We sell bare quadcopter frames through drone dealers, who fit their own motors and electronics for survey and light cargo customers. They keep asking for a big one that still goes in a van, so I want a folding frame, 1200 mm across opposite arm ends, for 30 inch propellers. Reckon on 200 a year. Keep it to €900 a frame all in, with no more than €2,000 of tooling up front.

The motor units clamp onto a plain 40 mm round end. They weigh 1.5 kg each and peak at 147 N. Take-off mass is 28 kg, including 10 kg of payload and 8 kg of batteries: two packs, each 216 x 68 x 122 mm. Assume 3 g landings. The bare frame should weigh 3 kg. Folded, it has to fit a 700 mm cube, with no tools and no loose arms. An arm must not unlock in flight, and it shouldn't crash down if someone lets go while folding. Packs get swapped in the field, also without tools.

Payloads vary, so give dealers a flat area of at least 230 x 300 mm that they can drill, with 280 mm free below it and 480 mm between the feet. Flight boards use 30.5 and 45 mm hole squares, M3. At the front we need a 19 mm square switch opening and two power plugs (21 x 9 mm openings, screws 33 mm apart). Motor leads make a 25 mm bundle and must be protected along the arm. It flies in dry weather only, off grass and dusty tracks, and the packs need air. Dealers repair these themselves, so a broken arm or leg has to be replaceable with hand tools.

The designer's answer:

## What the loads come to

Hover takes 28 x 9.81 / 4 = 69 N a rotor; the 147 N peak sizes the arms. A 3 g landing puts 10 x 28 x 3 / 4 = 210 N on each of four feet. Payload, packs and motors make 24 kg, so a 3 kg frame leaves 1 kg for propellers, boards and leads.

## Getting 1200 mm into a 700 mm cube

Rigid arms at 45 degrees need a square of about 880 mm.

| Arms | Result |
|---|---|
| Pull-out | Loose pieces, and lead connectors to part each time |
| Fold level | A 357 mm arm lies along a side with 344 mm between hinges, so its end meets the next hinge |
| Fold up | Peak thrust tries to open the joint, and the lock must hold it |
| Fold down | Thrust closes the joint; the lock carries only weight and landing shocks |

The arms fold down 87 degrees. Their ends then hang about 155 mm above the floor, and the skids set the folded length and width.

## A hinge that thrust closes

The pivot lies 24 mm below the arm's centre line and 6 mm behind the joint face. Peak thrust gives 147 N x 317 mm = 47 N m about it. Across the 46 mm from the pivot to the top of the face, that is about 1.0 kN on the pin. The 6 mm pin is threaded M4 where the fork shears it, which leaves 15 mm² a section, or 33 MPa in double shear. The lock's preload adds about 0.24 kN, which makes 41 MPa.

Conical washers at the pin's ends draw the fork onto two flanged bronze bushes. They are set until the arm's end takes 15 N to move, which is 5.4 N m and absorbs 8.1 J over the fold. A falling motor brings 1.5 x 9.81 x 0.34 = 5.0 J. The arm's own weight adds about 0.2 J, which leaves about 2.9 J for the propeller and a motor that sits high above the tube. A drag of 10 N would absorb only 5.4 J and might only just stop the arm.

At an assumed friction of 0.15, acting 4.6 mm out on two flanges, this drag takes a pull of 5.4 / (2 x 0.15 x 0.0046) = 3.9 kN. The washers go flat at 4.4 kN, so a friction below 0.13 would not reach 15 N. The pull puts 260 MPa on the pin's 15 mm² and 440 MPa on its M4 screws, which are class 10.9. It also squeezes the sleeve's two knuckles together. A bar between them, bored for the pin, takes this at about 50 MPa. With an open gap, the 5 mm heel behind them would see 3.9 kN x 8.5 mm = 33 N m, over 500 MPa if it bore this alone.

The arm is a 40 x 1 mm tube, 348 mm long. At the sleeve's mouth it sees 147 N x 243 mm over 1,165 mm³, or 31 MPa. The way for leads is at least 32 mm wide through bracket, sleeve and tube.

## A lock that shows when it is shut

A threaded collar would collect dust and could be left half tightened. A lever with a link goes over centre instead: shut, it lies 4 degrees past dead centre and rests on the sleeve. The link is adjustable, for an estimated 1 kN of preload at 20 to 30 N on the lever. A motor at 3 g adds 1.5 x 30 N x 317 / 57 mm = 250 N to the link. A 4 mm detent pin through lever and sleeve lets the lever lift 1.5 degrees at most, short of dead centre.

## Two plates instead of a shell

A moulded shell would spend the tooling money on moulds. Two flat 2 mm plates, 50 mm apart, need none. Each arm bracket sits between them and turns 147 N x 368 mm = 54 N m into a push and pull of 1.04 kN across 52 mm, or about 170 N for each of six M4 screws a side. Thin walls close the gap, and the front one carries the switch and plug openings. Both board patterns are in the bottom plate, under a 166 mm hatch with a light cover.

## Packs and payload

The packs stand side by side in a vented box under the body. Its floor hangs on six square posts, and the walls are screwed to these and brace them. Each pack has its own strap round the floor, so the hinged door carries no pack weight. Two draw latches close it by hand.

The payload plate hangs 50 mm below the box on six standoffs. It is 256 x 338 mm and has no payload pattern, because dealers drill their own. Its six M3 screws are countersunk and lie 0.1 mm below the flat underside, where cap heads would stand 3 mm proud.

## Feet wide enough for the payload

Upright legs under the same sockets would leave only 194 mm between the foam feet. Splayed 19 degrees, the struts give 530 mm. They pass just outside the payload plate, which clamps them partway down.

Each foot's load acts 150 mm from its strut: 210 x 150 = 31.5 N m over 296 mm³, or 106 MPa. A bolt hole there would weaken the tube, so a slit tee pinches the skid. The 20 x 1 mm strut sees 68 N across it at 309 mm from the clamp, about 78 MPa before any fore-and-aft bending that the skid passes on.

## Materials and processes

| Pieces | Material | Process, and what it asks |
|---|---|---|
| Plates, walls, box panels | Carbon-epoxy sheet, 1 to 2 mm | Routed flat; reliefs at tab roots |
| Arms, struts, skids | Carbon-epoxy tube | Sawn; arms and struts jig-drilled |
| Bracket, sleeve, lever | Aluminium 7075-T6 | Milled, anodised; 3.3 mm inside corners |
| Sockets, clamps, tees | Aluminium 6061-T6 | Milled and slit, anodised |
| Box posts | Aluminium 6061-T6 | Sawn square bar, tapped |
| Pins, trunnions, link rod | Stainless 420 | Turned and hardened; pins and trunnions ground |
| Cover | ABS, 1 mm sheet | Vacuum-formed on one male tool; 3 degrees of draft |
| Strut plugs | ABS | Turned |
| Feet, battery pad | Foam | Cut from tube and sheet |

The carbon is T300 3K twill, 50 GPa and 500 MPa at least. The parts list books it under the shop's nearest stock class, phenolic laminate; that material must not be cut for this frame.

Bushes, standoffs, hinges, latches, straps, detent pins and screws are bought.

## Leads, assembly and repair

Battery leads leave by notches in the door or openings in the bottom plate. Motor leads run through the brackets into the tubes.

Arms are built first, then screwed to the bottom plate after its sockets and standoffs. The box follows, then walls, top plate, cover, payload plate, struts and skids. To change an arm tube, the dealer takes out four key screws and loosens two pinch screws. A strut slides out downward once its skid is off and its clamp and upper bolt are free.

## Check against the brief

| Target | Verdict |
|---|---|
| 1200 mm, 40 mm ends | Met: 2 x (249 + 3 + 348) = 1200 mm, plain 40 mm tube |
| 30 inch propellers | Met between tips: 30 mm with motors 40 mm in from the ends; missed over the levers, until the blades' least height is worked out |
| 147 N a rotor | Arm tube 31 MPa, hinge pin 41 MPa in shear and 260 MPa from the washers' pull along it; whole arm to be tested |
| 28 kg at 3 g | Skid 106 MPa, strut 78 MPa plus the skid's fore-and-aft bending, which is still to be worked out; box floor estimated at 93 MPa; to be tested |
| 3 kg bare | Missed: about 3.45 kg estimated, which takes nearly half the 1 kg left for electronics. Question to the buyer: carry 0.45 kg less payload, or pay for lighter parts? |
| 700 mm cube, no tools or loose arms | Met for the bare frame: 600 x 610 x 597 mm |
| No unlocking in flight | Missed while a pin can be lost: past centre and pinned, but the pins have no tether; to be tested under vibration |
| No crashing arm | To be tested at 15 N; 10 N gives only 5.4 J against 5.0 J plus the arm's own weight |
| Two packs, swapped by hand, with air | Met for room and access: 167 mm between posts for 136 mm of packs, 250 mm long for 216 mm, 136 mm high for 122 mm. Sides, rear and floor are slotted, but cooling isn't shown: the airflow must be worked out from the packs' heat |
| 230 x 300 mm to drill | Met: 256 x 338 mm, flat underneath for 308 mm between the strut clamps; the hold of the six countersunk screws in the 2 mm plate is to be tested |
| 280 mm below, 480 mm between feet | Met: 308 mm under the strut clamps, 530 mm |
| Boards, switch, plugs | Met: M3 holes on 30.5 and 45 mm squares; one 19 mm square opening, two of 21 x 9 mm with screws 33 mm apart |
| 25 mm lead bundle | Met with the arm locked: 32 mm; its bend through the fold is to be tested |
| Hand-tool repair | Met for arm tubes and struts; skids slide out of their loosened tees once the foam is pulled off one end, and twelve M4 screws free a whole arm |
| Grass and dusty tracks | To be tested; the hinges are unsealed |
| €900, €2,000 tooling | Not costed: parts, labour and tooling, drilling jigs included, must be priced at 200 a year; flat sheet, stock tube, bought fittings and a single forming tool help |

Weak spots remain. Folded arms have no clip or bumper, and 100 N on a folded end gives an estimated 200 MPa at the hinge's stop; both have to be added. The hinge throat is open when folded, so the leads need a flexible cover there, which isn't in the model yet. Drag and preload depend on careful setting, for which dealers need written steps. The detent pins come right out for folding and have no tether. A lost pin leaves only the dead centre to hold an arm in flight, so each must be tied to its lever by a wire too short to reach the blades. But the wire must give 24 mm to let the pin out, and the pin's tip can then swing some 50 mm from the lever, to about 75 mm above the arm's centre line. Where the wire is fixed and how high the blades run have to be worked out together. The model below has no tethers; these, the arm clips and bumpers, the lead covers, the blades' gap, the packs' cooling, the struts' fore-and-aft bending, the setting steps, the tests, the costing and the buyer's answer on weight hold up its release. The levers stand 42 mm above the arm's centre line, under the propellers, so motor units must hold the blades higher than that, by a gap still to be worked out from how far the blades bend.

design.py (build123d, millimetres) builds the pieces and their assembly, and ends with product, the parts list, where each made piece names the folder of its shop programs. Its other words: bodies: what moves as one, the first standing still; joins: how the copies of a body hold; joints: a tree, each at 0 in the pose drawn; stops: copies that meet at the end of a range; loops: pins that close a linkage; followers: pushed along until they touch; order: each copy with the way it comes from, and how far; show: about six seconds of the product at work; carries: the load of its use; yearly: how many are made in a year; spec: the ratings, loads, sizes and flows of such a product; drives: what moves each axis; tools: tool points with their payload. Part 1 of 2:

FILE: design.py
"""Folding carbon quadcopter frame, 1200 mm: a bare airframe with four lever-locked arms, battery box, payload plate and skids."""
import math

from build123d import *


CARBON_GRADE = "T300 3K twill carbon-epoxy, sheet 0/90 with a 45 core, tube roll-wrapped 0/90 and clear-coated"  # 1.55 g/cm3; 50 GPa and 500 MPa at least
CARBON = "phenolic laminate"  # the shop's nearest grade; plates and tubes are sized for CARBON_GRADE and must be cut from it
ALUMINIUM = "aluminium 6061-T6"
HINGE_ALLOY = "aluminium 7075-T6"
PIN_STEEL = "stainless steel 420"
PIN_HRC, LINK_HRC = 45, 32  # hardened and tempered

# ---- Overall
SPAN = 1200  # over opposite tube ends; the tubes' length makes it up
SKID_GAP = 530  # between the foam sleeves
ARM_Z = 535  # the arms' centre line above the floor
CLEAR = {2: 2.4, 2.5: 2.9, 3: 3.4, 4: 4.3}  # clearance holes, ISO 273; M4 of the fine series
PITCH = {2: 0.4, 2.5: 0.45, 3: 0.5, 4: 0.7}
PLAY = 0.04  # comes off a pin that runs in a reamed hole
SIDE_PLAY = 0.3  # between milled faces that pass each other
TUBE_PLAY = 0.1  # a clamp's bore over its tube
CORNER_R = 3.3  # inside corners that an end mill leaves

# ---- Body
PLATE_T, DOOR_T, WALL_T = 2, 1.5, 1  # sized for carbon sheet
BODY_H = 50  # between the plates
BODY_HALF = 159
BODY_EAR_W, BODY_EAR_R, BODY_EAR_BLEND = 49, 3, 10
WALL_AT, WALL_L = 153, 238  # a wall's middle plane, and its length
WALL_TABS = (-72, 0, 72)
TAB_L, TAB_TAPER, TAB_RELIEF_R, TAB_SLOT_W, TAB_SLOT_SHORT = 18, 1, 1.1, 1.2, 0.2
PORT_SQUARE, PORT_L, PORT_H, PORT_Y, PORT_SCREWS, PORT_R = 19, 21, 9, 52.5, 33, 1.1
HATCH_HALF, HATCH_FLAT = 83, 51  # the octagonal opening under the cover
AERIAL_D, AERIAL_Y = 7, 141
LEAD_SLOT, LEAD_SLOT_AT = (12, 6), (-140, -21)
CABLE_SLOT, CABLE_SLOT_X = (70, 46), 69  # from the box into the body
BOARD_SQUARES = (30.5, 45)  # flight controller and power board patterns, M3
BAY_WINDOW, BAY_WINDOW_GRID, WINDOW_R = (94, 48), (114, 110, 2, 2), 8  # lightening over the battery
AIR_WINDOW, AIR_WINDOW_Y = (96, 34), 122  # between the leg sockets, for cooling air and the payload's leads
STANDOFF_D, STANDOFF_TAP = 5, 10
EDGE_SCREW = (141, 42)  # into standoffs at the rear; into lock nuts at the front, which leaves the room behind the ports free
BOTTOM_Z = ARM_Z - BODY_H / 2 - PLATE_T  # the body's underside
TOP_Z = ARM_Z + BODY_H / 2 + PLATE_T

# ---- Cover
COVER_HALF, COVER_FLAT, COVER_WALL_H = 89, 54, 20
COVER_CROWN, COVER_H = 41, 35
COVER_T, COVER_DRAFT, COVER_R, COVER_RIM = 0.85, 3, 3, 2.5  # drawn from 1 mm sheet
COVER_SCREW, COVER_TAB_R = (37, 97), 5
WASHER_D, WASHER_BORE, WASHER_T = 7, 3.2, 0.5  # nylon, under the cover's screws

# ---- Arm hinge: x runs out along the arm from the joint face, z up from the arm's centre line
HINGE_R = 249  # from the body's centre to the joint face
FOLD = 87  # degrees
PIVOT = Vector(-6, -24)  # the arm folds about this
LEVER_PIVOT = Vector(-6, 33)
LUG_PIVOT = Vector(5.5, 33)  # the link's inner end
BARREL_R = 22  # arch and sleeve
PIVOT_D, LEVER_PIN_D, INNER_TRUNNION_D, OUTER_TRUNNION_D, ROD_D = 6, 5, 7, 8, 4
PIN_TAP = 8  # depth of the thread in a pin's end
LEAD_IN, MOUTH = 0.3, 0.5  # chamfers on pins, and where a tube or spigot goes in
THROAT_EDGE = 0.6  # chamfers where the motor's leads bend through the fold
# The pivot pin is short, so that its screws draw the fork's cheeks onto the bushes' flanges through conical washers.
PIVOT_L = 2 * (BARREL_R - SIDE_PLAY)
CONE_D, CONE_BORE, CONE_T, CONE_H = 9, 4.3, 1, 1.03  # DIN 6796, as pressed from 1.3 high by class 10.9 screws

# Bracket
BLOCK_L, BLOCK_W, NECK_D, NECK_L, ARCH_L = 59, 46, 43, 10, 17
BLOCK_X1 = -ARCH_L - NECK_L
BLOCK_X0 = BLOCK_X1 - BLOCK_L
BRACKET_SCREWS_X, BRACKET_SCREW_Y, BRACKET_TAP = (-82, -57, -32), 18.5, 8
THROAT_D, NECK_BORE_D, BLOCK_BORE_D, BLOCK_FRONT = 35, 40, 43, 3  # the cable way, widening inward
WINDOW_HALF, BAY_HALF, BOSS_HALF, WINDOW_RIM = 14.5, 21, 4, 3.5  # lightening
SIDE_WINDOW, SIDE_WINDOW_X, SIDE_WINDOW_R = (16, 42), -69.5, 5
FORK_W, KNUCKLE_R = 37.2, 6
FORK_DEPTH = KNUCKLE_R - PIVOT.X + SIDE_PLAY
STOP_DROP, STOP_L, STOP_R = 10.5, 7, 1  # the fork's back reaches this far under the pivot at full thickness and ends the fold
ARCH_FOOT = PIVOT.Y - STOP_DROP
POST_W, POST_R, POST_FOOT = 15, 5, 23

# Sleeve and tube
TUBE_D, TUBE_WALL, TUBE_SEAT = 40, 1, 3
TUBE_L = SPAN / 2 - HINGE_R - TUBE_SEAT
SLEEVE_L, SLEEVE_THROAT_D = 68, 32
SPIGOT_D, SPIGOT_L = FORK_W - 2 * SIDE_PLAY, 8
BUSH_D, BUSH_L, BUSH_FLANGE_D, BUSH_FLANGE_T = 8, 8, 12, 1  # sold oversize for a seat reamed H7
KNUCKLE_W = FORK_W - 2 * BUSH_FLANGE_T - PLAY
KNUCKLE_GAP, HEEL_X, KNUCKLE_TOP, KNUCKLE_BLEND = 18, 5, -10, 6.5
THROAT_ARC, THROAT_CONE = 24, 2.4  # between the knuckles the chamfer runs so many degrees each way, and out on its cutter's radius
LUG_W, LUG_R, LUG_L, LUG_SLOT_W, LUG_SLOT_Z, LUG_SLOT_R = 14.6, 5.5, 23, 5, 29.5, 16
EAR_X0, EAR_X1, EAR_W, EAR_Z, EAR_R = 44, 66, 11, -32, 4
PINCH_X, PINCH_Z = (49.5, 60.5), -27.5
SLIT_W, SLIT_SAW_D, SLIT_END_X, SLIT_TOP = 1.5, 50, 42, -17  # the slit runs out on the saw's radius
SIGHT, SIGHT_AT = (14, 3.5), (38, 11)  # a slot in each side, through which the tube shows
KEY_X, KEY_D, KEY_L = (20, 56), 2.5, 3  # short screws in each side keep the tube from twisting and leave its bore free
KEY_SEAT_D, KEY_SEAT_Y, KEY_HOLE = 5, BARREL_R - 0.2, 2.7  # their spot faces, and their holes in the tube
DETENT = Vector(15, 26.3)  # the safety pin goes through both of the lever's ears and the sleeve's lug
DETENT_EAR_HOLE, DETENT_LUG_HOLE = 4.03, 4.6  # the ears are reamed for its ball to catch; the lug leaves room for the preloaded lever's bow
# The heel slopes so that it meets the foot of the fork's back at the end of the fold.
STOP = Vector(STOP_DROP, FORK_DEPTH + PIVOT.X)  # down and back from the pivot
HEEL_ANGLE = math.degrees(math.atan2(STOP.Y, STOP.X) + math.acos(KNUCKLE_R / STOP.length)) - FOLD

# Lever: its own origin is on its pivot, and its top is level
LEVER_TILT = 2.5  # degrees down when shut
LEVER_X0, LEVER_X1, LEVER_TOP, LEVER_T = -6, 103, 9, 2
LEVER_W, LEVER_ROOT_W, LEVER_ROOT_L, LEVER_TIP_R, LEVER_CHAMFER = 26, 30, 11, 5, 0.8
LEVER_WEB_W, LEVER_WEB_Z, LEVER_CHANNEL_X = 20, 1.5, 66
LEVER_CHANNEL_W = LUG_W + 2 * SIDE_PLAY
LEVER_BOSS_R, LEVER_EAR_R = 6, 3.5
# Safety pin: the lever can lift 1.5 degrees on it, of the 4 to dead centre. It is pulled right out to fold the arm
SAFETY_D, SAFETY_TIP, SAFETY_BALL, SAFETY_BALL_OUT = 4, 4, 1.6, 0.35
SAFETY_HEAD_D, SAFETY_HEAD_H, SAFETY_WAIST_R = 8, 7, 2.5
SAFETY_BALL_AT = (SAFETY_D / 2 + SAFETY_BALL_OUT - SAFETY_BALL / 2, 0, -LEVER_WEB_W - SAFETY_BALL / 2)
# Shut, the lever is 4 degrees past dead centre and its boss rests on the sleeve.
KNEE = Vector(SLEEVE_L, math.sqrt(BARREL_R**2 - (LUG_SLOT_W / 2) ** 2) + LEVER_BOSS_R)
LEVER_KNEE, LEVER_DETENT = ((p - LEVER_PIVOT).rotate(Axis.Z, LEVER_TILT) for p in (KNEE, DETENT))

# Link: the rod is screwed into the inner trunnion and bottoms in the outer one. It is turned by its flats until
# the lever takes 20 to 30 N to shut, which is about 1 kN of preload, and the set screw then locks it.
LINK_L = (KNEE - LUG_PIVOT).length
LINK_TILT = math.degrees(math.asin((LUG_PIVOT.Y - KNEE.Y) / LINK_L))
ROD_TAIL, ROD_SEAT, ROD_THREAD, ROD_CHAMFER = 2.5, 2, 10, 0.5  # past each trunnion's centre; thread length
ROD_FLATS, ROD_FLATS_L, ROD_FLATS_AT = 3.2, 6, 17  # for a 3.2 spanner; from the outer end
INNER_TRUNNION_L = 13.4  # it stays inside the lug wherever the rod lies in its slot
ROD_L = LINK_L + ROD_TAIL + ROD_SEAT
# The angle between lever and link opens all through the fold, from just past dead centre.
LEVER_ARM = (KNEE - LEVER_PIVOT).length
FOLDED_GAP = LEVER_PIVOT - PIVOT - (LUG_PIVOT - PIVOT).rotate(Axis.Z, -FOLD)  # from the folded lug to the lever's pivot
FOLDED_KNEE = math.degrees(math.acos((LEVER_ARM**2 + LINK_L**2 - FOLDED_GAP.length**2) / (2 * LEVER_ARM * LINK_L)))
KNEE_SWING = round((KNEE - LEVER_PIVOT).get_angle(KNEE - LUG_PIVOT) + FOLDED_KNEE, 1)
FOLDED_LINK = FOLD + math.degrees(math.atan2(FOLDED_GAP.Y, FOLDED_GAP.X) - math.asin(LEVER_ARM * math.sin(math.radians(FOLDED_KNEE)) / FOLDED_GAP.length))
RAMP = math.tan(math.radians(180 - FOLDED_LINK))  # of the folded link, against the sleeve
RAMP_Z = LUG_PIVOT.Y - (ROD_D / 2 + SIDE_PLAY) * math.hypot(1, RAMP)
LUG_SLOT_FLOOR = [(-LUG_R, RAMP_Z + (LUG_PIVOT.X + LUG_R) * RAMP), (LUG_PIVOT.X + (RAMP_Z - LUG_SLOT_Z) / RAMP, LUG_SLOT_Z), (LUG_L + LUG_R, LUG_SLOT_Z)]

# ---- Battery box
BOX_H, BOX_HALF_W, BOX_HALF_L = 138, 89, 126.5  # inside faces of the sides, and of the door
FLOOR_L, FLOOR_W, FLOOR_R = 258, 200, 2
FLOOR_Z = BOTTOM_Z - BOX_H  # its upper face
REAR_X = 124
BOX_TABS, REAR_TABS = (-92, -32, 32, 92), (-40, 40)
VENT_W, VENT_PITCH, VENT_COUNT, VENT_Z0, VENT_Z1 = 8, 32, 6, 18, 118
REAR_VENT_W, REAR_VENT_Y, REAR_VENT_ROWS, REAR_VENT_L = 11, (-63, -15, 15, 63), (39, 97), 48
FLOOR_VENT, FLOOR_VENT_GRID = (58, 22), (72, 36, 3, 4)
BOX_POST_W = 5.5  # square; the floor hangs on the posts, and the walls are screwed to them
BOX_POST_X, BOX_POST_Y = (-111, 0, REAR_X - (WALL_T + BOX_POST_W) / 2), BOX_HALF_W - BOX_POST_W / 2
SIDE_SCREW_Z, REAR_SCREW_Z = (29, 109), (19, 119)  # above the box floor
PACK_L, PACK_W, PACK_H = 216, 68, 122  # room for each of two 6S 30 Ah packs, which stand side by side on edge
PAD_L, PAD_W, PAD_T, PAD_R = PACK_L - 2, 150, 2, 8
# Each pack has a strap that runs lengthwise round it and the floor, and is drawn tight at the open door
STRAP_W, STRAP_T, STRAP_R, STRAP_SLOT = 20, 1.2, 1, (24, 3.5)
STRAP_TAIL, STRAP_RING_Z, STRAP_WIRE = 80, 20, 2  # its end comes back up through a ring, and lies on itself
STRAP_SLOTS_AT = ((PACK_L + STRAP_T) / 2, PACK_W / 2)
DOOR_H, DOOR_GAP, DOOR_R = 129, 1, 1
NOTCH_W, NOTCH_H, NOTCH_Y, NOTCH_R = 29, 19, 26.5, 3
DOOR_LUG_W, DOOR_LUG_H, DOOR_LUG_ANGLE = 20, 7, 68  # it meets a bracket screw's head before the hinges can bind
FITTING_Z = (41, 94)  # hinges and latches above the box floor

# Butt hinge 25 x 20
BUTT_L, BUTT_W, BUTT_T, BUTT_K, BUTT_PIN, BUTT_HOLE_X, BUTT_HOLE_Y = 25, 20, 0.9, 3.5, 1.7, 6.1, 8
DOOR_AXIS = Vector(-BOX_HALF_L + BUTT_K / 2, BOX_HALF_W - BUTT_K / 2)
BUTT_GAP = 2.25  # from the pin to the edge of the door and of the side
BUTT_HOLE_D, BUTT_SINK_D = 2.3, 3.9

LATCH_T, LATCH_WIRE, LATCH_W, LATCH_LEVER_W, LATCH_RIVET = 0.8, 1.8, 19, 12, 2
LATCH_TAIL, LATCH_REACH, LATCH_PIVOT_Z, LATCH_BAIL_Z, LATCH_THROW, LATCH_R = 21, 9, 5, 4.5, 4, 3.8
LATCH_LIP_X, LATCH_SWING = LATCH_REACH + LATCH_WIRE / 2, 130  # two lips of the base bear on the bail beside the hook, so a push on the door does not pry the lever
LATCH_HOLES, LATCH_BASE_L, LATCH_FORK_X, LATCH_NUT_D, LATCH_NUT_H = (-7.5, -14.5), 18, (2, 5), 4.4, 2.5
KEEPER_W, KEEPER_L, KEEPER_HOOK_W, KEEPER_HOLE_Z, KEEPER_PITCH = 13.5, 13, 10, -9, 7.5
LATCH_DRAW = 0.8  # each latch is set so much tighter than it just touches; the side wall springs by that and pulls with about 50 N
LATCH_SETTING = 3 * LATCH_DRAW
LATCH_Y = -(BOX_HALF_W + WALL_T + LATCH_T - LATCH_REACH)

# ---- Payload plate
PAYLOAD_L, PAYLOAD_W, PAYLOAD_R = 256, 338, 30
PAYLOAD_Z = FLOOR_Z - PLATE_T - BODY_H - PLATE_T  # its underside; it hangs on the body's size of standoff
HANGER_X, HANGER_Y = (-65, 0, 65), 95
HANGER_SINK_D = 5.7  # countersinks that keep the underside flat

# ---- Landing gear
FOAM_D, FOAM_L, FOAM_BORE = 40, 150, 16  # it is stretched over the skid
SKID_D, SKID_L, SKID_WALL = 18, 600, 1.5
STRUT_D, STRUT_WALL = 20, 1
SKID_Y, SKID_Z = (SKID_GAP + FOAM_D) / 2, FOAM_D / 2
STRUT_X, SPLAY = 75, 19
CUP_D, CUP_L, CUP_BOLT = 23, 28, 22  # the cup that takes a strut, and the height of its cross bolt
CUP_SAW_D, CUP_SAW_AT = 40, (28, 17)  # where the saw stops that slits it
CUP_FLATS, CUP_FLATS_L = 22.2, 10  # seats for the cross bolt's head and nut
PLUG_D, PLUG_L = STRUT_D - 2 * STRUT_WALL - TUBE_PLAY, 8  # keeps the cross bolt from crushing the strut
TEE_R, TEE_L, TEE_SEAT = 12, 25, 16
TEE_BORE, TEE_CUP_BORE = SKID_D + 0.02, STRUT_D + 0.2  # one slit closes both, and grips the skid before the cup meets the strut
TEE_PINCH_Z, TEE_SINK_D, TEE_SINK = 12, 6, 3  # the screw that draws the slit tee onto the skid, and its counterbore
TEE_POCKET, TEE_POCKET_D, TEE_POCKET_L = (8.5, 12), 3.5, 6.5  # lightening, in the shoulders of both faces
SOCKET_SEAT, SOCKET_T, SOCKET_L, SOCKET_W, SOCKET_OFFSET, SOCKET_R = 8, 2.5, 44, 40, -5, 4
SOCKET_PAD_W, SOCKET_PAD_Y, SOCKET_HOLES, SOCKET_BORE = 25, -9.5, (34, 30), 17
CLAMP_T, CLAMP_R, CLAMP_TAB_W, CLAMP_SCREW_Y, CLAMP_EAR_X, CLAMP_EAR_W, CLAMP_PINCH_X = 8, 13.5, 12, -23, 22, 10, 18
SLOPE = math.tan(math.radians(SPLAY))
STRUT_L = (BOTTOM_Z - SKID_Z) / math.cos(math.radians(SPLAY)) - TEE_SEAT - SOCKET_SEAT
SOCKET_Y = SKID_Y - (BOTTOM_Z - SKID_Z) * SLOPE
CLAMP_Y = SKID_Y - (PAYLOAD_Z - SKID_Z) * SLOPE
CLAMP_MID = CLAMP_T / 2 * SLOPE  # the bore's middle, half way through the clamp


def four(x, y):
    """A point and its three mirror images."""
    return [(i * x, j * y) for j in (1, -1) for i in (1, -1)]


SOCKET_SCREWS = [(i * SOCKET_HOLES[0] / 2, SOCKET_OFFSET + j * SOCKET_HOLES[1] / 2) for i in (1, -1) for j in (1, -1)]
LEG_STANDOFFS = [p for x, y in SOCKET_SCREWS for p in four(STRUT_X + x, SOCKET_Y + y)]
REAR_STANDOFFS, FRONT_NUTS = ([(i * EDGE_SCREW[0], j * EDGE_SCREW[1]) for j in (1, -1)] for i in (1, -1))
BODY_STANDOFFS = LEG_STANDOFFS + four(*COVER_SCREW) + REAR_STANDOFFS
BOX_POSTS = [(x, j * BOX_POST_Y) for j in (1, -1) for x in BOX_POST_X]
HANGERS = [(x, j * HANGER_Y) for j in (1, -1) for x in HANGER_X]
CLAMP_SCREWS = four(STRUT_X, CLAMP_Y + CLAMP_SCREW_Y)
BRACKET_SCREWS = [(x, j * BRACKET_SCREW_Y) for x in BRACKET_SCREWS_X for j in (1, -1)]
LOW = (Align.CENTER, Align.CENTER, Align.MIN)
HIGH = (Align.CENTER, Align.CENTER, Align.MAX)
FLIP = Rot(180, 0, 0)


# ---- Shapes that several pieces share
def tangent(centre, radius, point, side):
    """Where a line from the point touches the circle; side 1 is anticlockwise of the point."""
    reach = Vector(point) - centre
    return centre + reach.normalized().rotate(Axis.Z, side * math.degrees(math.acos(radius / reach.length))) * radius


def lobe(centre, radius, first, second):
    """A round end on two tangent flanks; first, second and the centre run anticlockwise."""
    with BuildSketch(mode=Mode.PRIVATE) as shape:
        Polygon(first, second, tangent(centre, radius, second, 1), centre, tangent(centre, radius, first, -1), align=None)
        with Locations(centre):
            Circle(radius)
    return shape.sketch


def barrel_section(*ribs):
    """The barrel's circle with ribs (width, height; negative below), blended at their roots."""
    with BuildSketch(mode=Mode.PRIVATE) as shape:
        with Locations(Rot(0, 0, 90)):
            Circle(BARREL_R)
        for width, height in ribs:
            with Locations((0, height / 2)):
                Rectangle(width, abs(height))
        roots = [v for v in shape.vertices() if abs(math.hypot(v.X, v.Y) - BARREL_R) < 1e-6 and abs(v.X) > 1]
        if roots:
            fillet(roots, CORNER_R)
    return shape.sketch


def octagon(half, flat):
    return [(half, -flat), (half, flat), (flat, half), (-flat, half), (-half, flat), (-half, -flat), (-flat, -half), (flat, -half)]


def across(point, y=0):
    """A place on the x-z plane, whose own z looks along +y."""
    return Location((point[0], y, point[1]) if isinstance(point, tuple) else (point.X, y, point.Y), (-90, 0, 0))


def both_ends(point, width):
    """The two ends of a cross pin, each looking outward."""
    return [across(point, width / 2), across(point, -width / 2) * FLIP]


def tab_slot(rotation=0):
    with BuildSketch(mode=Mode.PRIVATE) as slot:
        SlotCenterToCenter(TAB_L - TAB_SLOT_SHORT, TAB_SLOT_W, rotation=rotation)
    return slot.sketch


def tabbed_wall(x0, x1, height, tabs):
    """A wall's outline from y = 0 up, with tapered tabs for the plates above and below and reliefs at their roots."""
    with BuildSketch(mode=Mode.PRIVATE) as wall:
        with Locations(((x0 + x1) / 2, height / 2)):
            Rectangle(x1 - x0, height)
        with Locations([(x, height / 2) for x in tabs]):
            Rectangle(TAB_L, height + 2 * PLATE_T)
        chamfer([v for v in wall.vertices() if not -1 < v.Y < height + 1], TAB_TAPER)
        with Locations([(x + i * (TAB_L / 2 + TAB_RELIEF_R), y) for x in tabs for i in (1, -1) for y in (0, height)]):
            Circle(TAB_RELIEF_R, mode=Mode.SUBTRACT)
    return wall.sketch


def body_plate():
    """What both body plates have: the outline, the brackets' and standoffs' holes, the walls' slots."""
    with BuildSketch(mode=Mode.PRIVATE) as plate:
        Rectangle(2 * BODY_HALF, 2 * BODY_HALF)
        ear_end = HINGE_R + BLOCK_X1
        with PolarLocations(ear_end / 2, 4, 45):
            Rectangle(ear_end, BODY_EAR_W)
        Rectangle(2 * ear_end, 2 * ear_end, rotation=45, mode=Mode.INTERSECT)
        fillet([v for v in plate.vertices() if math.hypot(v.X, v.Y) > ear_end], BODY_EAR_R)
        fillet([v for v in plate.vertices() if abs(max(abs(v.X), abs(v.Y)) - BODY_HALF) < 1e-6], BODY_EAR_BLEND)
        with PolarLocations(HINGE_R, 4, 45), Locations(BRACKET_SCREWS):
            Circle(CLEAR[4] / 2, mode=Mode.SUBTRACT)
        with Locations(BODY_STANDOFFS):
            Circle(CLEAR[3] / 2, mode=Mode.SUBTRACT)
        with PolarLocations(WALL_AT, 4), Locations([(0, y) for y in WALL_TABS]):
            add(tab_slot(90), mode=Mode.SUBTRACT)
    return plate.sketch


def box_seats():
    """The slots and post holes that hold the box, in its floor and in the bottom plate."""
    with BuildSketch(mode=Mode.PRIVATE) as seats:
        with Locations([(x, j * (BOX_HALF_W + WALL_T / 2)) for x in BOX_TABS for j in (1, -1)]):
            add(tab_slot())
        with Locations([(REAR_X, y) for y in REAR_TABS]):
            add(tab_slot(90))
        with Locations(BOX_POSTS):
            Circle(CLEAR[3] / 2)
    return seats.sketch


def box_side(front):
    with BuildSketch(mode=Mode.PRIVATE) as side:
        add(tabbed_wall(front, BOX_HALF_L, BOX_H, BOX_TABS))
        with Locations((0, (VENT_Z0 + VENT_Z1) / 2)), GridLocations(VENT_PITCH, 0, VENT_COUNT, 1):
            SlotOverall(VENT_Z1 - VENT_Z0, VENT_W, rotation=90, mode=Mode.SUBTRACT)
        with Locations([(x, z) for x in BOX_POST_X for z in SIDE_SCREW_Z]):
            Circle(CLEAR[2.5] / 2, mode=Mode.SUBTRACT)
    return side.sketch


def tube(outer, wall, length):
    with BuildPart(mode=Mode.PRIVATE) as part:
        with BuildSketch():
            Circle(outer / 2)
            Circle(outer / 2 - wall, mode=Mode.SUBTRACT)
        extrude(amount=length)
    return part.part


def tapped_pin(diameter, length, thread, depth=PIN_TAP):
    """A pin along z with a thread in each end; the tap drill runs on past the thread."""
    with BuildPart(mode=Mode.PRIVATE) as pin:
        Cylinder(diameter / 2, length)
        chamfer(pin.edges().filter_by(GeomType.CIRCLE), LEAD_IN)
        with Locations(Pos(0, 0, length / 2), Location((0, 0, -length / 2), (180, 0, 0))):
            Cylinder(thread / 2, depth, align=HIGH, mode=Mode.SUBTRACT)
            Cylinder((thread - PITCH[thread]) / 2, depth + 3 * PITCH[thread], align=HIGH, mode=Mode.SUBTRACT)
    return pin.part


def mouth(bore, size=MOUTH):
    """The lead-in of a bore that opens at z = 0, toward +z."""
    with BuildPart(mode=Mode.PRIVATE) as cone:
        Cone(bore / 2, bore / 2 + size, size, align=HIGH)
    return cone.part


def strut_cup(bore):
    """What is cut away for a strut, from its seat up: the bore, and the cross bolt's hole and flats along y."""
    with BuildPart(mode=Mode.PRIVATE) as room:
        Cylinder(bore / 2, CUP_L, align=LOW)
        with Locations((0, 0, CUP_L)):
            add(mouth(bore))
        with Locations(across((0, CUP_BOLT))):
            Cylinder(CLEAR[3] / 2, 2 * CUP_D)
        with Locations([(0, j * (CUP_FLATS + CUP_D) / 2, CUP_L) for j in (1, -1)]):
            Box(CUP_D, CUP_D, CUP_FLATS_L, align=HIGH)
    return room.part


# ---- Body
def make_top_plate():
    with BuildPart() as plate:
        with BuildSketch():
            add(body_plate())
            with BuildSketch(mode=Mode.SUBTRACT) as hatch:
                Polygon(*octagon(HATCH_HALF, HATCH_FLAT), align=None)
                fillet(hatch.vertices(), BODY_EAR_BLEND)
            with Locations((0, AERIAL_Y), (0, -AERIAL_Y)):
                Circle(AERIAL_D / 2, mode=Mode.SUBTRACT)
            with Locations(FRONT_NUTS):
                Circle(CLEAR[3] / 2, mode=Mode.SUBTRACT)
            with Locations(LEAD_SLOT_AT):
                SlotOverall(*LEAD_SLOT, rotation=90, mode=Mode.SUBTRACT)
        extrude(amount=PLATE_T)
    return plate.part


def make_bottom_plate():
    with BuildPart() as plate:
        with BuildSketch():
            add(body_plate())
            add(box_seats(), mode=Mode.SUBTRACT)
            with Locations((CABLE_SLOT_X, 0), (-CABLE_SLOT_X, 0)):
                RectangleRounded(*CABLE_SLOT, WINDOW_R, mode=Mode.SUBTRACT)
            with GridLocations(*BAY_WINDOW_GRID):
                RectangleRounded(*BAY_WINDOW, WINDOW_R, mode=Mode.SUBTRACT)
            with Locations((0, AIR_WINDOW_Y), (0, -AIR_WINDOW_Y)):
                SlotOverall(*AIR_WINDOW, mode=Mode.SUBTRACT)
            with Locations([p for side in BOARD_SQUARES for p in four(side / 2, side / 2)]):
                Circle(CLEAR[3] / 2, mode=Mode.SUBTRACT)
        extrude(amount=PLATE_T)
    return plate.part


def make_body_wall():
    with BuildPart() as wall:
        with BuildSketch():
            add(tabbed_wall(-WALL_L / 2, WALL_L / 2, BODY_H, WALL_TABS))
        extrude(amount=WALL_T)
    return wall.part


def make_front_wall():
    with BuildPart() as wall:
        add(make_body_wall())
        with BuildSketch(Plane((0, BODY_H / 2, 0))):
            with BuildSketch() as port:  # for a panel plug: square outboard, round inboard
                with Locations((PORT_Y, 0)):
                    SlotOverall(PORT_L, PORT_H)
                with Locations((PORT_Y + PORT_L / 4, 0)):
                    RectangleRounded(PORT_L / 2, PORT_H, PORT_R)
                with Locations((PORT_Y - PORT_SCREWS / 2, 0), (PORT_Y + PORT_SCREWS / 2, 0)):
                    Circle(CLEAR[2.5] / 2)
            mirror(port.sketch, Plane.YZ)
            RectangleRounded(PORT_SQUARE, PORT_SQUARE, PORT_R)
        extrude(amount=WALL_T, mode=Mode.SUBTRACT)
    return wall.part


def cover_body(inset):
    """The cover's solid form, set in from its outside: a drafted octagon under a square hipped roof."""
    run = (COVER_HALF - COVER_CROWN) / (COVER_H - COVER_WALL_H)
    crown = COVER_CROWN + inset * (run - math.hypot(1, run))
    top = COVER_H - inset
    with BuildPart(mode=Mode.PRIVATE) as form:
        for z in (0, COVER_H):
            back = inset + (z - COVER_WALL_H / 2) * math.tan(math.radians(COVER_DRAFT))
            with BuildSketch(Plane.XY.offset(z)):
                Polygon(*octagon(COVER_HALF - back, COVER_FLAT - back * math.tan(math.pi / 8)), align=None)
        loft(ruled=True)
        for z in (0, top):
            with BuildSketch(Plane.XY.offset(z)):
                Rectangle(*[2 * (crown + (top - z) * run)] * 2)
        loft(ruled=True, mode=Mode.INTERSECT)
        fillet([e for e in form.edges() if e.center().Z > 1], COVER_R - inset)
    return form.part


def cover_rim():
    with BuildSketch(mode=Mode.PRIVATE) as rim:
        Polygon(*octagon(COVER_HALF + COVER_RIM, COVER_FLAT + COVER_RIM * math.tan(math.pi / 8)), align=None)
        with Locations((COVER_SCREW[0], 0), (-COVER_SCREW[0], 0)):
            SlotCenterToCenter(2 * COVER_SCREW[1], 2 * COVER_TAB_R, rotation=90)
        fillet([v for v in rim.vertices() if abs(v.Y) < COVER_HALF + COVER_RIM + 0.1], COVER_R)
        with Locations(four(*COVER_SCREW)):
            Circle(CLEAR[3] / 2, mode=Mode.SUBTRACT)
    return rim.sketch


def make_cover():
    with BuildPart() as cover:
        extrude(cover_rim(), amount=COVER_T)
        add(cover_body(0))
        add(cover_body(COVER_T), mode=Mode.SUBTRACT)
    return cover.part


# ---- Arm hinge
def bracket_side():
    """The arch from the side, with the fold's stop below and the lever's post above."""
    toe = (STOP_L - ARCH_L, ARCH_FOOT)
    with BuildSketch(mode=Mode.PRIVATE) as side:
        Polygon((-ARCH_L, ARCH_FOOT), toe, tangent(PIVOT, KNUCKLE_R, toe, 1), PIVOT, (0, PIVOT.Y), (0, POST_FOOT), (-ARCH_L, POST_FOOT), align=None)
        fillet(side.vertices().group_by(Axis.Y)[0], STOP_R)
        with Locations(PIVOT):
            Circle(KNUCKLE_R)
        add(lobe(LEVER_PIVOT, POST_R, (-ARCH_L, POST_FOOT), (0, POST_FOOT)))
    return side.sketch


def bracket_window():
    """The block is open above and below, with bays between the screws."""
    middle = (BLOCK_X0 + BLOCK_X1) / 2
    with BuildSketch(mode=Mode.PRIVATE) as window:
        with Locations((middle, 0)):
            Rectangle(BLOCK_L - 2 * WINDOW_RIM, 2 * WINDOW_HALF)
        for x0, x1 in zip(BRACKET_SCREWS_X, BRACKET_SCREWS_X[1:]):
            with Locations(((x0 + x1) / 2, 0)):
                Rectangle(x1 - x0 - 2 * BOSS_HALF, 2 * BAY_HALF)
        fillet([v for v in window.vertices() if abs(v.Y) > WINDOW_HALF + 1 or abs(v.X - middle) > BLOCK_L / 2 - WINDOW_RIM - 1], CORNER_R)
    return window.sketch


def make_bracket():
    with BuildPart() as bracket:
        with BuildSketch(Plane.YZ):  # the arch, with the lever's post on top
            add(barrel_section((POST_W, LEVER_PIVOT.Y + 2 * POST_R)))
            with Locations((0, ARCH_FOOT / 2)):
                Rectangle(2 * BARREL_R, -ARCH_FOOT)
        extrude(amount=-ARCH_L)
        extrude(Plane.XZ * bracket_side(), amount=BLOCK_W, both=True, mode=Mode.INTERSECT)
        with BuildSketch(Plane.YZ.offset(-ARCH_L)):  # neck
            Circle(NECK_D / 2)
        extrude(amount=-NECK_L)
        with Locations(((BLOCK_X0 + BLOCK_X1) / 2, 0, 0)):  # the block that spaces the plates
            Box(BLOCK_L, BLOCK_W, BODY_H)
        for width, depth, taper in ((FORK_W, FORK_DEPTH, 0), (FORK_W + 2 * MOUTH, MOUTH, 45)):  # the fork takes spigot and knuckle
            with BuildSketch(Plane.YZ), Locations((0, ARCH_FOOT)):
                SlotCenterToCenter(-2 * ARCH_FOOT, width, rotation=90)
            extrude(amount=-depth, taper=taper, mode=Mode.SUBTRACT)
        with BuildSketch(Plane.YZ):
            Circle(THROAT_D / 2)
        extrude(amount=BLOCK_X0, mode=Mode.SUBTRACT)
        with Locations(Location((-FORK_DEPTH, 0, 0), (0, 90, 0))):
            add(mouth(THROAT_D, THROAT_EDGE), mode=Mode.SUBTRACT)
        for diameter, depth in ((NECK_BORE_D, BLOCK_L + NECK_L), (BLOCK_BORE_D, BLOCK_L - BLOCK_FRONT)):
            with BuildSketch(Plane.YZ.offset(BLOCK_X0)):
                Circle(diameter / 2)
            extrude(amount=depth, mode=Mode.SUBTRACT)
        extrude(bracket_window(), amount=BODY_H, both=True, mode=Mode.SUBTRACT)
        with BuildSketch(Plane.XZ):
            with Locations((SIDE_WINDOW_X, 0)):
                RectangleRounded(*SIDE_WINDOW, SIDE_WINDOW_R)
        extrude(amount=BLOCK_W, both=True, mode=Mode.SUBTRACT)
        for turn in (0, 180):
            with Locations(Rot(turn, 0, 0)), Locations([(x, y, BODY_H / 2) for x, y in BRACKET_SCREWS]):
                Hole(4 / 2, BRACKET_TAP)
                Hole((4 - PITCH[4]) / 2, BRACKET_TAP + 3 * PITCH[4])
        for point, diameter in ((PIVOT, PIVOT_D), (LEVER_PIVOT, LEVER_PIN_D)):
            with Locations(across(point)):
                Cylinder(diameter / 2, BLOCK_W, mode=Mode.SUBTRACT)
    return bracket.part


def knuckle_side():
    """The knuckle from the side: a round about the pivot, a ramp up to the joint face, and the heel."""
    normal = Vector(0, -1).rotate(Axis.Z, -HEEL_ANGLE)
    start = PIVOT + normal * KNUCKLE_R
    heel = (HEEL_X, start.Y - (HEEL_X - start.X) * math.tan(math.radians(HEEL_ANGLE)))
    with BuildSketch(mode=Mode.PRIVATE) as side:
        ramp = tangent(PIVOT, KNUCKLE_R, (0, KNUCKLE_TOP), 1)
        Polygon(start, heel, (HEEL_X, 0), (0, 0), (0, KNUCKLE_TOP), ramp, PIVOT, align=None)
        fillet(side.vertices().sort_by_distance((0, KNUCKLE_TOP))[0], KNUCKLE_BLEND)
        with Locations(PIVOT):
            Circle(KNUCKLE_R)
    return side.sketch


def lug_slot():
    """The link's slot from the side: its floor rises toward the joint face, just clear of the folded link."""
    with BuildSketch(mode=Mode.PRIVATE) as slot:
        Polygon(*LUG_SLOT_FLOOR, (LUG_L + LUG_R, 2 * LUG_SLOT_Z), (-LUG_R, 2 * LUG_SLOT_Z), align=None)
        fillet(slot.vertices().sort_by_distance(LUG_SLOT_FLOOR[1])[0], LUG_SLOT_R)
    return slot.sketch


def throat_chamfer():
    """What is cut from the throat's edge between the knuckles, on the joint face."""
    radius, depth = SLEEVE_THROAT_D / 2 - THROAT_CONE, THROAT_CONE + THROAT_EDGE
    with BuildPart(mode=Mode.PRIVATE) as cut:
        with BuildSketch(Plane.XZ.rotated((-THROAT_ARC, 0, 0))):
            Polygon((0, depth - radius), (0, -depth - radius), (depth, -radius), align=None)
        revolve(axis=Axis.X, revolution_arc=2 * THROAT_ARC)
        with Locations([Rot(j * THROAT_ARC, 0, 0) * Location((0, 0, -radius), (0, 90, 0)) for j in (1, -1)]):
            Cone(depth, 0, depth, align=LOW)
    return cut.part


def make_sleeve():
    lug, knuckle, ear = (LUG_W, LUG_PIVOT.Y + 2 * LUG_R), (KNUCKLE_W, EAR_Z), (EAR_W, EAR_Z)
    lengths = [(0, HEEL_X, (lug, knuckle)), (HEEL_X, LUG_L, (lug,)), (LUG_L, EAR_X0, ()), (EAR_X0, EAR_X1, (ear,)), (EAR_X1, SLEEVE_L, ())]
    with BuildPart() as sleeve:
        for x0, x1, ribs in lengths:  # the barrel, with the ribs that become lug, heel and pinch ear
            with BuildSketch(Plane.YZ.offset(x0)):
                add(barrel_section(*ribs))
            extrude(amount=x1 - x0)
        with Locations((PIVOT.X, 0, 0)):
            Box(2 * KNUCKLE_R, KNUCKLE_W, -EAR_Z, align=HIGH)
        with BuildSketch(Plane.YZ):  # the leads' gap between the knuckles, above the bar that keeps them apart
            RectangleRounded(KNUCKLE_GAP, -2 * (PIVOT.Y + KNUCKLE_R), CORNER_R)
        extrude(amount=-2 * KNUCKLE_R, mode=Mode.SUBTRACT)
        with BuildSketch(Plane.XZ):
            with Locations((SLEEVE_L / 2, 0)):
                Rectangle(SLEEVE_L, 2 * POST_FOOT)
            add(lobe(LUG_PIVOT, LUG_R, (0, POST_FOOT), (LUG_L, POST_FOOT)))
            add(knuckle_side())
            with Locations(((EAR_X0 + EAR_X1) / 2, EAR_Z / 2)):
                RectangleRounded(EAR_X1 - EAR_X0, -EAR_Z, EAR_R)
        extrude(amount=2 * BARREL_R, both=True, mode=Mode.INTERSECT)
        with BuildSketch(Plane.YZ):  # half spigot
            Circle(SPIGOT_D / 2)
            split(bisect_by=Plane.ZX)
        extrude(amount=-SPIGOT_L)
        chamfer([e for e in sleeve.edges().filter_by(GeomType.CIRCLE) if abs(e.arc_center.X + SPIGOT_L) < 1e-6], MOUTH)
        with BuildSketch(Plane.YZ):
            Circle(SLEEVE_THROAT_D / 2)
        extrude(amount=SLEEVE_L, both=True, mode=Mode.SUBTRACT)
        with BuildSketch(Plane.YZ.offset(TUBE_SEAT)):
            Circle((TUBE_D + TUBE_PLAY) / 2)
        extrude(amount=SLEEVE_L, mode=Mode.SUBTRACT)
        with Locations(Location((SLEEVE_L, 0, 0), (0, 90, 0))):
            add(mouth(TUBE_D + TUBE_PLAY), mode=Mode.SUBTRACT)
        with Locations(Location((TUBE_SEAT, 0, 0), (0, 90, 0))):
            add(mouth(SLEEVE_THROAT_D, THROAT_EDGE), mode=Mode.SUBTRACT)
        add(throat_chamfer(), mode=Mode.SUBTRACT)
        with BuildSketch(Plane.XZ), Locations(SIGHT_AT):
            SlotOverall(*SIGHT)
        extrude(amount=BARREL_R, both=True, mode=Mode.SUBTRACT)
        with Locations([end for x in KEY_X for end in both_ends((x, 0), 2 * KEY_SEAT_Y)]):
            Cylinder(KEY_SEAT_D / 2, KEY_L, align=LOW, mode=Mode.SUBTRACT)
        with BuildSketch(Plane.XZ):
            with Locations((SLIT_END_X + SLEEVE_L / 2, SLIT_TOP - SLIT_SAW_D / 2)):
                SlotCenterToCenter(SLEEVE_L, SLIT_SAW_D)
        extrude(amount=SLIT_W / 2, both=True, mode=Mode.SUBTRACT)
        extrude(Plane.XZ * lug_slot(), amount=LUG_SLOT_W / 2, both=True, mode=Mode.SUBTRACT)
        holes = [(PIVOT, BUSH_D), (LUG_PIVOT, INNER_TRUNNION_D), (DETENT, DETENT_LUG_HOLE), *(((x, 0), KEY_D) for x in KEY_X), *(((x, PINCH_Z), 3) for x in PINCH_X)]
        for point, diameter in holes:
            with Locations(across(point)):
                Cylinder(diameter / 2, 3 * BARREL_R, mode=Mode.SUBTRACT)
        with Locations([across((x, PINCH_Z)) for x in PINCH_X]):  # threaded on the far side only
            Cylinder(CLEAR[3] / 2, EAR_W, align=LOW, mode=Mode.SUBTRACT)
    return sleeve.part


def make_lever():
    under, boss_end, tip = LEVER_TOP - LEVER_T, LEVER_KNEE.X + LEVER_BOSS_R, LEVER_DETENT.Y - LEVER_EAR_R
    with BuildPart() as lever:
        with BuildSketch(Plane.XY.offset(tip - 1)) as plan:  # webs, thick at the root
            with Locations((LEVER_X0, 0)):
                Rectangle(boss_end - LEVER_X0, LEVER_WEB_W, align=(Align.MIN, Align.CENTER))
                Rectangle(LEVER_ROOT_L - LEVER_X0, LEVER_ROOT_W, align=(Align.MIN, Align.CENTER))
            fillet([v for v in plan.vertices() if abs(v.X - LEVER_ROOT_L) < 1e-6 and abs(v.Y) < LEVER_W / 2], CORNER_R)
            with Locations((LEVER_CHANNEL_X, 0)):
                RectangleRounded(2 * LEVER_CHANNEL_X, LEVER_CHANNEL_W, CORNER_R, align=(Align.MAX, Align.CENTER), mode=Mode.SUBTRACT)
                Rectangle(LEVER_CHANNEL_X, LUG_SLOT_W, mode=Mode.SUBTRACT)
        extrude(amount=under - tip + 1)
        with BuildSketch(Plane.XZ) as side:
            Polygon((LEVER_X0, LEVER_WEB_Z), (boss_end, LEVER_WEB_Z), (boss_end, under), (LEVER_X0, under), align=None)
            add(lobe(Vector(0, 0), LEVER_BOSS_R, (LEVER_ROOT_L, LEVER_WEB_Z), (LEVER_X0, LEVER_WEB_Z)))
            for centre, radius in ((LEVER_DETENT, LEVER_EAR_R), (LEVER_KNEE, LEVER_BOSS_R)):
                add(lobe(centre, radius, (centre.X + radius, LEVER_WEB_Z), (centre.X - radius, LEVER_WEB_Z)))
            fillet([v for v in side.vertices() if abs(v.Y - LEVER_WEB_Z) < 1e-6 and 0 < v.X < LEVER_KNEE.X], CORNER_R)
        extrude(amount=LEVER_ROOT_W, both=True, mode=Mode.INTERSECT)
        with BuildSketch(Plane.XY.offset(under)) as top:  # the flat that the hand lifts
            shoulder = LEVER_ROOT_L + LEVER_ROOT_W - LEVER_W
            half = [(LEVER_X0, LEVER_ROOT_W / 2), (LEVER_ROOT_L, LEVER_ROOT_W / 2), (shoulder, LEVER_W / 2), (LEVER_X1, LEVER_W / 2)]
            Polygon(*[(x, -y) for x, y in half], *half[::-1], align=None)
            fillet([v for v in top.vertices() if v.X > shoulder - 1], LEVER_TIP_R)
        extrude(amount=LEVER_T)
        chamfer(lever.faces().sort_by(Axis.Z)[-1].edges(), LEVER_CHAMFER)
        for point, diameter in (((0, 0), LEVER_PIN_D), (LEVER_KNEE, OUTER_TRUNNION_D), (LEVER_DETENT, DETENT_EAR_HOLE)):
            with Locations(across(point)):
                Cylinder(diameter / 2, 2 * LEVER_ROOT_W, mode=Mode.SUBTRACT)
    return lever.part


def make_pivot_pin():
    with BuildPart() as pin:
        add(tapped_pin(PIVOT_D - PLAY, PIVOT_L, 4))
        Hole((4 - PITCH[4]) / 2)  # the tap drill goes right through
    return pin.part


def make_lever_pin():
    return tapped_pin(LEVER_PIN_D - PLAY, LEVER_ROOT_W, 3)


def make_inner_trunnion():
    with BuildPart() as trunnion:
        Cylinder((INNER_TRUNNION_D - PLAY) / 2, INNER_TRUNNION_L)
        chamfer(trunnion.edges().filter_by(GeomType.CIRCLE), LEAD_IN)
        Cylinder(ROD_D / 2, 2 * INNER_TRUNNION_D, rotation=(0, 90, 0), mode=Mode.SUBTRACT)
    return trunnion.part


def make_outer_trunnion():
    with BuildPart() as trunnion:
        Cylinder((OUTER_TRUNNION_D - PLAY) / 2, LEVER_WEB_W)
        chamfer(trunnion.edges().filter_by(GeomType.CIRCLE), LEAD_IN)
        with Locations(Location((ROD_SEAT, 0, 0), (0, 90, 0))):  # the rod's flat-bottomed seat
            Cylinder((ROD_D + TUBE_PLAY) / 2, OUTER_TRUNNION_D, align=HIGH, mode=Mode.SUBTRACT)
        Cylinder(3 / 2, LEVER_WEB_W, align=LOW, mode=Mode.SUBTRACT)  # for the set screw
    return trunnion.part


def make_link_rod():
    with BuildPart() as rod:
        Cylinder(ROD_D / 2, ROD_L, align=LOW)
        chamfer(rod.edges().filter_by(GeomType.CIRCLE), ROD_CHAMFER)
        with Locations([(0, j * (ROD_FLATS + ROD_D) / 2, ROD_L - ROD_FLATS_AT) for j in (1, -1)]):
            Box(ROD_D, ROD_D, ROD_FLATS_L, mode=Mode.SUBTRACT)
    return rod.part


def make_arm_tube():
    with BuildPart() as arm:  # the free end takes propulsion units made for 40 mm tube
        add(tube(TUBE_D, TUBE_WALL, TUBE_L))
        with Locations([across((0, x - TUBE_SEAT)) for x in KEY_X]):
            Cylinder(KEY_HOLE / 2, 2 * TUBE_D, mode=Mode.SUBTRACT)
    return arm.part


# ---- Battery box and payload plate
def make_box_floor():
    with BuildPart() as floor:
        with BuildSketch():
            RectangleRounded(FLOOR_L, FLOOR_W, FLOOR_R)
            add(box_seats(), mode=Mode.SUBTRACT)
            with Locations(HANGERS):
                Circle(CLEAR[3] / 2, mode=Mode.SUBTRACT)
            with GridLocations(*FLOOR_VENT_GRID):
                SlotOverall(*FLOOR_VENT, mode=Mode.SUBTRACT)
            with Locations(four(*STRAP_SLOTS_AT)):
                SlotOverall(*STRAP_SLOT, rotation=90, mode=Mode.SUBTRACT)
        extrude(amount=PLATE_T)
    return floor.part


def make_hinge_side():
    with BuildPart() as side:
        with BuildSketch():
            add(box_side(DOOR_AXIS.X + BUTT_GAP))
            with Locations([(DOOR_AXIS.X + BUTT_HOLE_X, z + j * BUTT_HOLE_Y) for z in FITTING_Z for j in (1, -1)]):
                Circle(CLEAR[2] / 2, mode=Mode.SUBTRACT)
        extrude(amount=WALL_T)
    return side.part


def make_latch_side():
    with BuildPart() as side:
        with BuildSketch():
            add(box_side(-BOX_HALF_L))
            with Locations([(-BOX_HALF_L - DOOR_T - KEEPER_HOLE_Z, z + j * KEEPER_PITCH / 2) for z in FITTING_Z for j in (1, -1)]):
                Circle(CLEAR[2.5] / 2, mode=Mode.SUBTRACT)
        extrude(amount=WALL_T)
    return side.part


def make_box_rear():
    with BuildPart() as rear:
        with BuildSketch():
            add(tabbed_wall(-BOX_HALF_W + LEAD_IN, BOX_HALF_W - LEAD_IN, BOX_H, REAR_TABS))
            with Locations([(y, z) for y in REAR_VENT_Y for z in REAR_VENT_ROWS]):
                SlotOverall(REAR_VENT_L, REAR_VENT_W, rotation=90, mode=Mode.SUBTRACT)
            with Locations([(j * BOX_HALF_W, z) for j in (1, -1) for z in REAR_SCREW_Z]):  # open notches for the posts' screws
                SlotCenterToCenter(BOX_POST_W, CLEAR[2.5], mode=Mode.SUBTRACT)
        extrude(amount=WALL_T)
    return rear.part


def make_door():
    """Seen from inside the box: x is the frame's y, and y the height above the box floor."""
    x0, x1, top = -(BOX_HALF_W + WALL_T - LEAD_IN), DOOR_AXIS.Y - BUTT_GAP, DOOR_GAP + DOOR_H
    with BuildPart() as door:
        with BuildSketch() as face:
            with Locations(((x0 + x1) / 2, top - DOOR_H / 2)):
                RectangleRounded(x1 - x0, DOOR_H, DOOR_R)
            with Locations((NOTCH_Y, top), (-NOTCH_Y, top)):  # the battery's leads come out here
                RectangleRounded(NOTCH_W, 2 * NOTCH_H, NOTCH_R, mode=Mode.SUBTRACT)
            lug_x = NOTCH_Y + NOTCH_W / 2
            with Locations((lug_x, top)):
                Trapezoid(DOOR_LUG_W, DOOR_LUG_H, DOOR_LUG_ANGLE, align=(Align.MIN, Align.MIN))
            fillet(face.vertices().group_by(Axis.Y)[-1], DOOR_R)
            fillet(face.vertices().sort_by_distance((lug_x + DOOR_LUG_W, top))[0], NOTCH_R)
            with Locations([(DOOR_AXIS.Y - BUTT_HOLE_X, z + j * BUTT_HOLE_Y) for z in FITTING_Z for j in (1, -1)]):
                Circle(CLEAR[2] / 2, mode=Mode.SUBTRACT)
            with Locations([(LATCH_Y - x, z) for z in FITTING_Z for x in LATCH_HOLES]):
                SlotCenterToCenter(LATCH_SETTING, CLEAR[2.5], mode=Mode.SUBTRACT)
        extrude(amount=DOOR_T)
    return door.part


def make_box_post():
    """Tapped at both ends, along y for a side wall and along x for the rear wall; one piece serves all six places."""
    with BuildPart() as post:
        Box(BOX_POST_W, BOX_POST_W, BOX_H, align=LOW)
        with Locations(Pos(0, 0, BOX_H), FLIP):
            Hole(3 / 2, PIN_TAP)
            Hole((3 - PITCH[3]) / 2, PIN_TAP + 3 * PITCH[3])
        with Locations([across((0, z)) for z in SIDE_SCREW_Z] + [Location((0, 0, z), (0, 90, 0)) for z in REAR_SCREW_Z]):
            Cylinder(2.5 / 2, 2 * BOX_POST_W, mode=Mode.SUBTRACT)
    return post.part


def make_battery_pad():
    with BuildPart() as pad:
        with BuildSketch():
            RectangleRounded(PAD_L, PAD_W, PAD_R)
            with GridLocations(*FLOOR_VENT_GRID):
                SlotOverall(*FLOOR_VENT, mode=Mode.SUBTRACT)
        extrude(amount=PAD_T)
    return pad.part


def make_payload_plate():
    with BuildPart() as plate:
        with BuildSketch():
            RectangleRounded(PAYLOAD_L, PAYLOAD_W, PAYLOAD_R)
            with Locations(CLAMP_SCREWS):
                Circle(CLEAR[3] / 2, mode=Mode.SUBTRACT)
        extrude(amount=PLATE_T)
        with Locations(from_below(HANGERS, 0)):
            CounterSinkHole(CLEAR[3] / 2, HANGER_SINK_D / 2, counter_sink_angle=90)
    return plate.part


# ---- Landing gear
SOCKET_CUP = Rot(SPLAY + 180, 0, 0) * Pos(0, 0, SOCKET_SEAT) * Rot(0, 0, -90)  # the strut's seat, in the socket

def make_leg_socket():
    """Its face lies under the bottom plate at z = 0, and the strut leans out toward +y."""
    with BuildPart() as socket:
        with BuildSketch():
            with Locations((0, SOCKET_OFFSET)):
                RectangleRounded(SOCKET_L, SOCKET_W, SOCKET_R)
            with Locations(SOCKET_SCREWS):
                Circle(CLEAR[3] / 2, mode=Mode.SUBTRACT)
        extrude(amount=-SOCKET_T)
        with BuildSketch(Plane.YZ):  # a wedge, whose face is square to the strut
            edge, depth = SOCKET_OFFSET + SOCKET_W / 2, SOCKET_SEAT / math.cos(math.radians(SPLAY))
            Polygon((SOCKET_PAD_Y, SOCKET_PAD_Y * SLOPE - depth), (edge, edge * SLOPE - depth), (edge, 0), (SOCKET_PAD_Y, 0), align=None)
        extrude(amount=SOCKET_PAD_W / 2, both=True)
        with Locations(SOCKET_CUP):
            Cylinder(CUP_D / 2, CUP_L, align=LOW)
            add(strut_cup(STRUT_D + TUBE_PLAY), mode=Mode.SUBTRACT)
            Cylinder(SOCKET_BORE / 2, 2 * CUP_L, mode=Mode.SUBTRACT)  # lightening
        with BuildSketch(Plane(SOCKET_CUP * Plane.XZ.location)), Locations((CUP_SAW_AT[0], CUP_SAW_AT[1] + CUP_L / 2)):  # the slit
            SlotCenterToCenter(CUP_L, CUP_SAW_D, rotation=90)
        extrude(amount=SLIT_W / 2, both=True, mode=Mode.SUBTRACT)
    return socket.part


def make_plate_clamp():
    """Its face lies under the payload plate at z = 0, and the strut leans out toward +y."""
    with BuildPart() as clamp:
        with BuildSketch() as plan:
            with Locations((0, CLAMP_MID)):
                Circle(CLAMP_R)
                Rectangle(CLAMP_EAR_X, CLAMP_EAR_W, align=(Align.MIN, Align.CENTER))
            with Locations((0, CLAMP_SCREW_Y / 2)):
                SlotCenterToCenter(-CLAMP_SCREW_Y, CLAMP_TAB_W, rotation=90)
            fillet([v for v in plan.vertices() if abs(math.hypot(v.X, v.Y - CLAMP_MID) - CLAMP_R) < 1e-6], CORNER_R)
            with Locations((0, CLAMP_SCREW_Y)):
                Circle(3 / 2, mode=Mode.SUBTRACT)
        extrude(amount=-CLAMP_T)
        Cylinder((STRUT_D + TUBE_PLAY) / 2, 4 * CLAMP_T, rotation=(SPLAY, 0, 0), mode=Mode.SUBTRACT)
        with Locations((CLAMP_EAR_X, CLAMP_MID, 0)):
            Box(2 * CLAMP_EAR_X, SLIT_W, 3 * CLAMP_T, mode=Mode.SUBTRACT)
        with Locations(across((CLAMP_PINCH_X, -CLAMP_T / 2), CLAMP_MID)):
            Cylinder(3 / 2, 2 * CLAMP_EAR_W, mode=Mode.SUBTRACT)
            Cylinder(CLEAR[3] / 2, CLAMP_EAR_W, align=LOW, mode=Mode.SUBTRACT)
    return clamp.part


def make_skid_tee():
    """The skid runs along x through the origin, the strut along +z. It is slit from the rim down to the skid, which it grips without a hole."""
    with BuildPart() as tee:
        with BuildSketch(Plane.YZ):
            Circle(TEE_R)
            Rectangle(2 * TEE_R, TEE_SEAT, align=(Align.CENTER, Align.MIN))
            Circle(TEE_BORE / 2, mode=Mode.SUBTRACT)
        extrude(amount=TEE_L / 2, both=True)
        with Locations([Location((i * TEE_L / 2, 0, 0), (0, i * 90, 0)) for i in (1, -1)]):
            add(mouth(TEE_BORE), mode=Mode.SUBTRACT)
        with Locations([Location((i * TEE_L / 2, j * TEE_POCKET[0], TEE_POCKET[1]), (0, i * 90, 0)) for i, j in four(1, 1)]):
            Hole(TEE_POCKET_D / 2, TEE_POCKET_L)
        with Locations((0, 0, TEE_SEAT)):
            Cylinder(CUP_D / 2, CUP_L, align=LOW)
            add(strut_cup(TEE_CUP_BORE), mode=Mode.SUBTRACT)
        Box(2 * TEE_L, SLIT_W, 2 * (TEE_SEAT + CUP_L), align=LOW, mode=Mode.SUBTRACT)
        with Locations(across((0, TEE_PINCH_Z))):  # threaded on the far side only
            Cylinder(3 / 2, 4 * TEE_R, mode=Mode.SUBTRACT)
        with Locations(across((0, TEE_PINCH_Z), TEE_R)):
            CounterBoreHole(CLEAR[3] / 2, TEE_SINK_D / 2, TEE_SINK, TEE_R)
    return tee.part


def make_strut():
    with BuildPart() as strut:
        add(tube(STRUT_D, STRUT_WALL, STRUT_L))
        with Locations(across((0, CUP_BOLT)), Location((0, 0, STRUT_L - CUP_BOLT), (0, 90, 0))):
            Cylinder(CLEAR[3] / 2, 2 * STRUT_D, mode=Mode.SUBTRACT)
    return strut.part


def make_strut_plug():
    with BuildPart() as plug:
        Cylinder(PLUG_D / 2, PLUG_L)
        chamfer(plug.edges().filter_by(GeomType.CIRCLE), MOUTH)
        with Locations(across((0, 0))):
            Cylinder(CLEAR[3] / 2, 2 * PLUG_D, mode=Mode.SUBTRACT)
    return plug.part


def make_skid():
    return tube(SKID_D, SKID_WALL, SKID_L)


def make_foam_sleeve():
    return tube(FOAM_D, (FOAM_D - FOAM_BORE) / 2, FOAM_L)


# ---- Bought parts
CAP_HEAD = {3: (5.5, 2.5), 4: (7, 3)}  # ISO 4762: head, key
BUTTON_HEAD = {2.5: (4.7, 1.4, 1.5), 3: (5.7, 1.65, 2), 4: (7.6, 2.2, 2.5)}  # ISO 7380: head, height, key
LOCK_NUT = {2: (4, 1.6, 0.6), 2.5: (5, 2, 0.75), 3: (5.5, 2.4, 1.6)}  # across flats, height, collar
SUNK_HEAD = {2: 3.8, 3: 5.5}  # ISO 7046


def shank(d, length):
    with BuildPart(mode=Mode.PRIVATE) as part:
        Cylinder(d / 2, length, align=HIGH)
        chamfer(part.edges().sort_by(Axis.Z)[0], 0.12 * d)
    return part.part


def key_socket(flats, top, depth):
    with BuildPart(mode=Mode.PRIVATE) as socket:
        with BuildSketch(Plane.XY.offset(top)):
            RegularPolygon(flats / 2, 6, major_radius=False)
        extrude(amount=-depth)
    return socket.part


def make_cap_screw(d, length):
    head, key = CAP_HEAD[d]
    with BuildPart() as screw:
        Cylinder(head / 2, d, align=LOW)
        chamfer(screw.edges().sort_by(Axis.Z)[-1], 0.1 * d)
        add(shank(d, length))
        add(key_socket(key, d, 0.55 * d), mode=Mode.SUBTRACT)
    return screw.part


def make_button_screw(d, length):
    head, height, key = BUTTON_HEAD[d]
    with BuildPart() as screw:
        with BuildSketch(Plane.XZ):
            with BuildLine():
                Polyline((0.6 * key, height), (0, height), (0, 0), (head / 2, 0), (head / 2, 0.15 * height))
                RadiusArc((head / 2, 0.15 * height), (0.6 * key, height), -0.55 * head)
            make_face()
        revolve()
        add(shank(d, length))
        add(key_socket(key, height, 0.6 * height), mode=Mode.SUBTRACT)
    return screw.part


def make_sunk_screw(d, length):
    with BuildPart() as screw:
        Cone(d / 2, SUNK_HEAD[d] / 2, (SUNK_HEAD[d] - d) / 2, align=HIGH)
        add(shank(d, length))
        with PolarLocations(0, 2, angular_range=180):  # cross recess
            Box(0.9 * d, 0.25 * d, 0.4 * d, align=HIGH, mode=Mode.SUBTRACT)
    return screw.part


def make_set_screw(d, length):
    with BuildPart() as screw:
        add(shank(d, length))
        add(key_socket(d / 2, 0, 0.6 * d), mode=Mode.SUBTRACT)
    return screw.part


def make_lock_nut(d):
    flats, height, collar = LOCK_NUT[d]
    with BuildPart() as nut:
        add(key_socket(flats, height, height))
        Cylinder(0.47 * flats, height + collar, align=LOW)  # holds the nylon insert
        chamfer(nut.edges().sort_by(Axis.Z)[-1], collar / 4)
        Cylinder(d / 2, 4 * height, mode=Mode.SUBTRACT)
    return nut.part


def make_washer():
    return tube(WASHER_D, (WASHER_D - WASHER_BORE) / 2, WASHER_T)


def make_standoff():
    return tapped_pin(STANDOFF_D, BODY_H, 3, STANDOFF_TAP)


def make_bush():
    with BuildPart() as bush:
        add(shank(BUSH_D, BUSH_L - BUSH_FLANGE_T))
        Cylinder(BUSH_FLANGE_D / 2, BUSH_FLANGE_T, align=LOW)
        Cylinder(PIVOT_D / 2, 3 * BUSH_L, mode=Mode.SUBTRACT)
    return bush.part


def make_cone_washer():
    rise = CONE_H - CONE_T
    with BuildPart() as washer:
        with BuildSketch(Plane.XZ):
            Polygon((CONE_BORE / 2, rise), (CONE_D / 2, 0), (CONE_D / 2, CONE_T), (CONE_BORE / 2, CONE_H), align=None)
        revolve()
    return washer.part
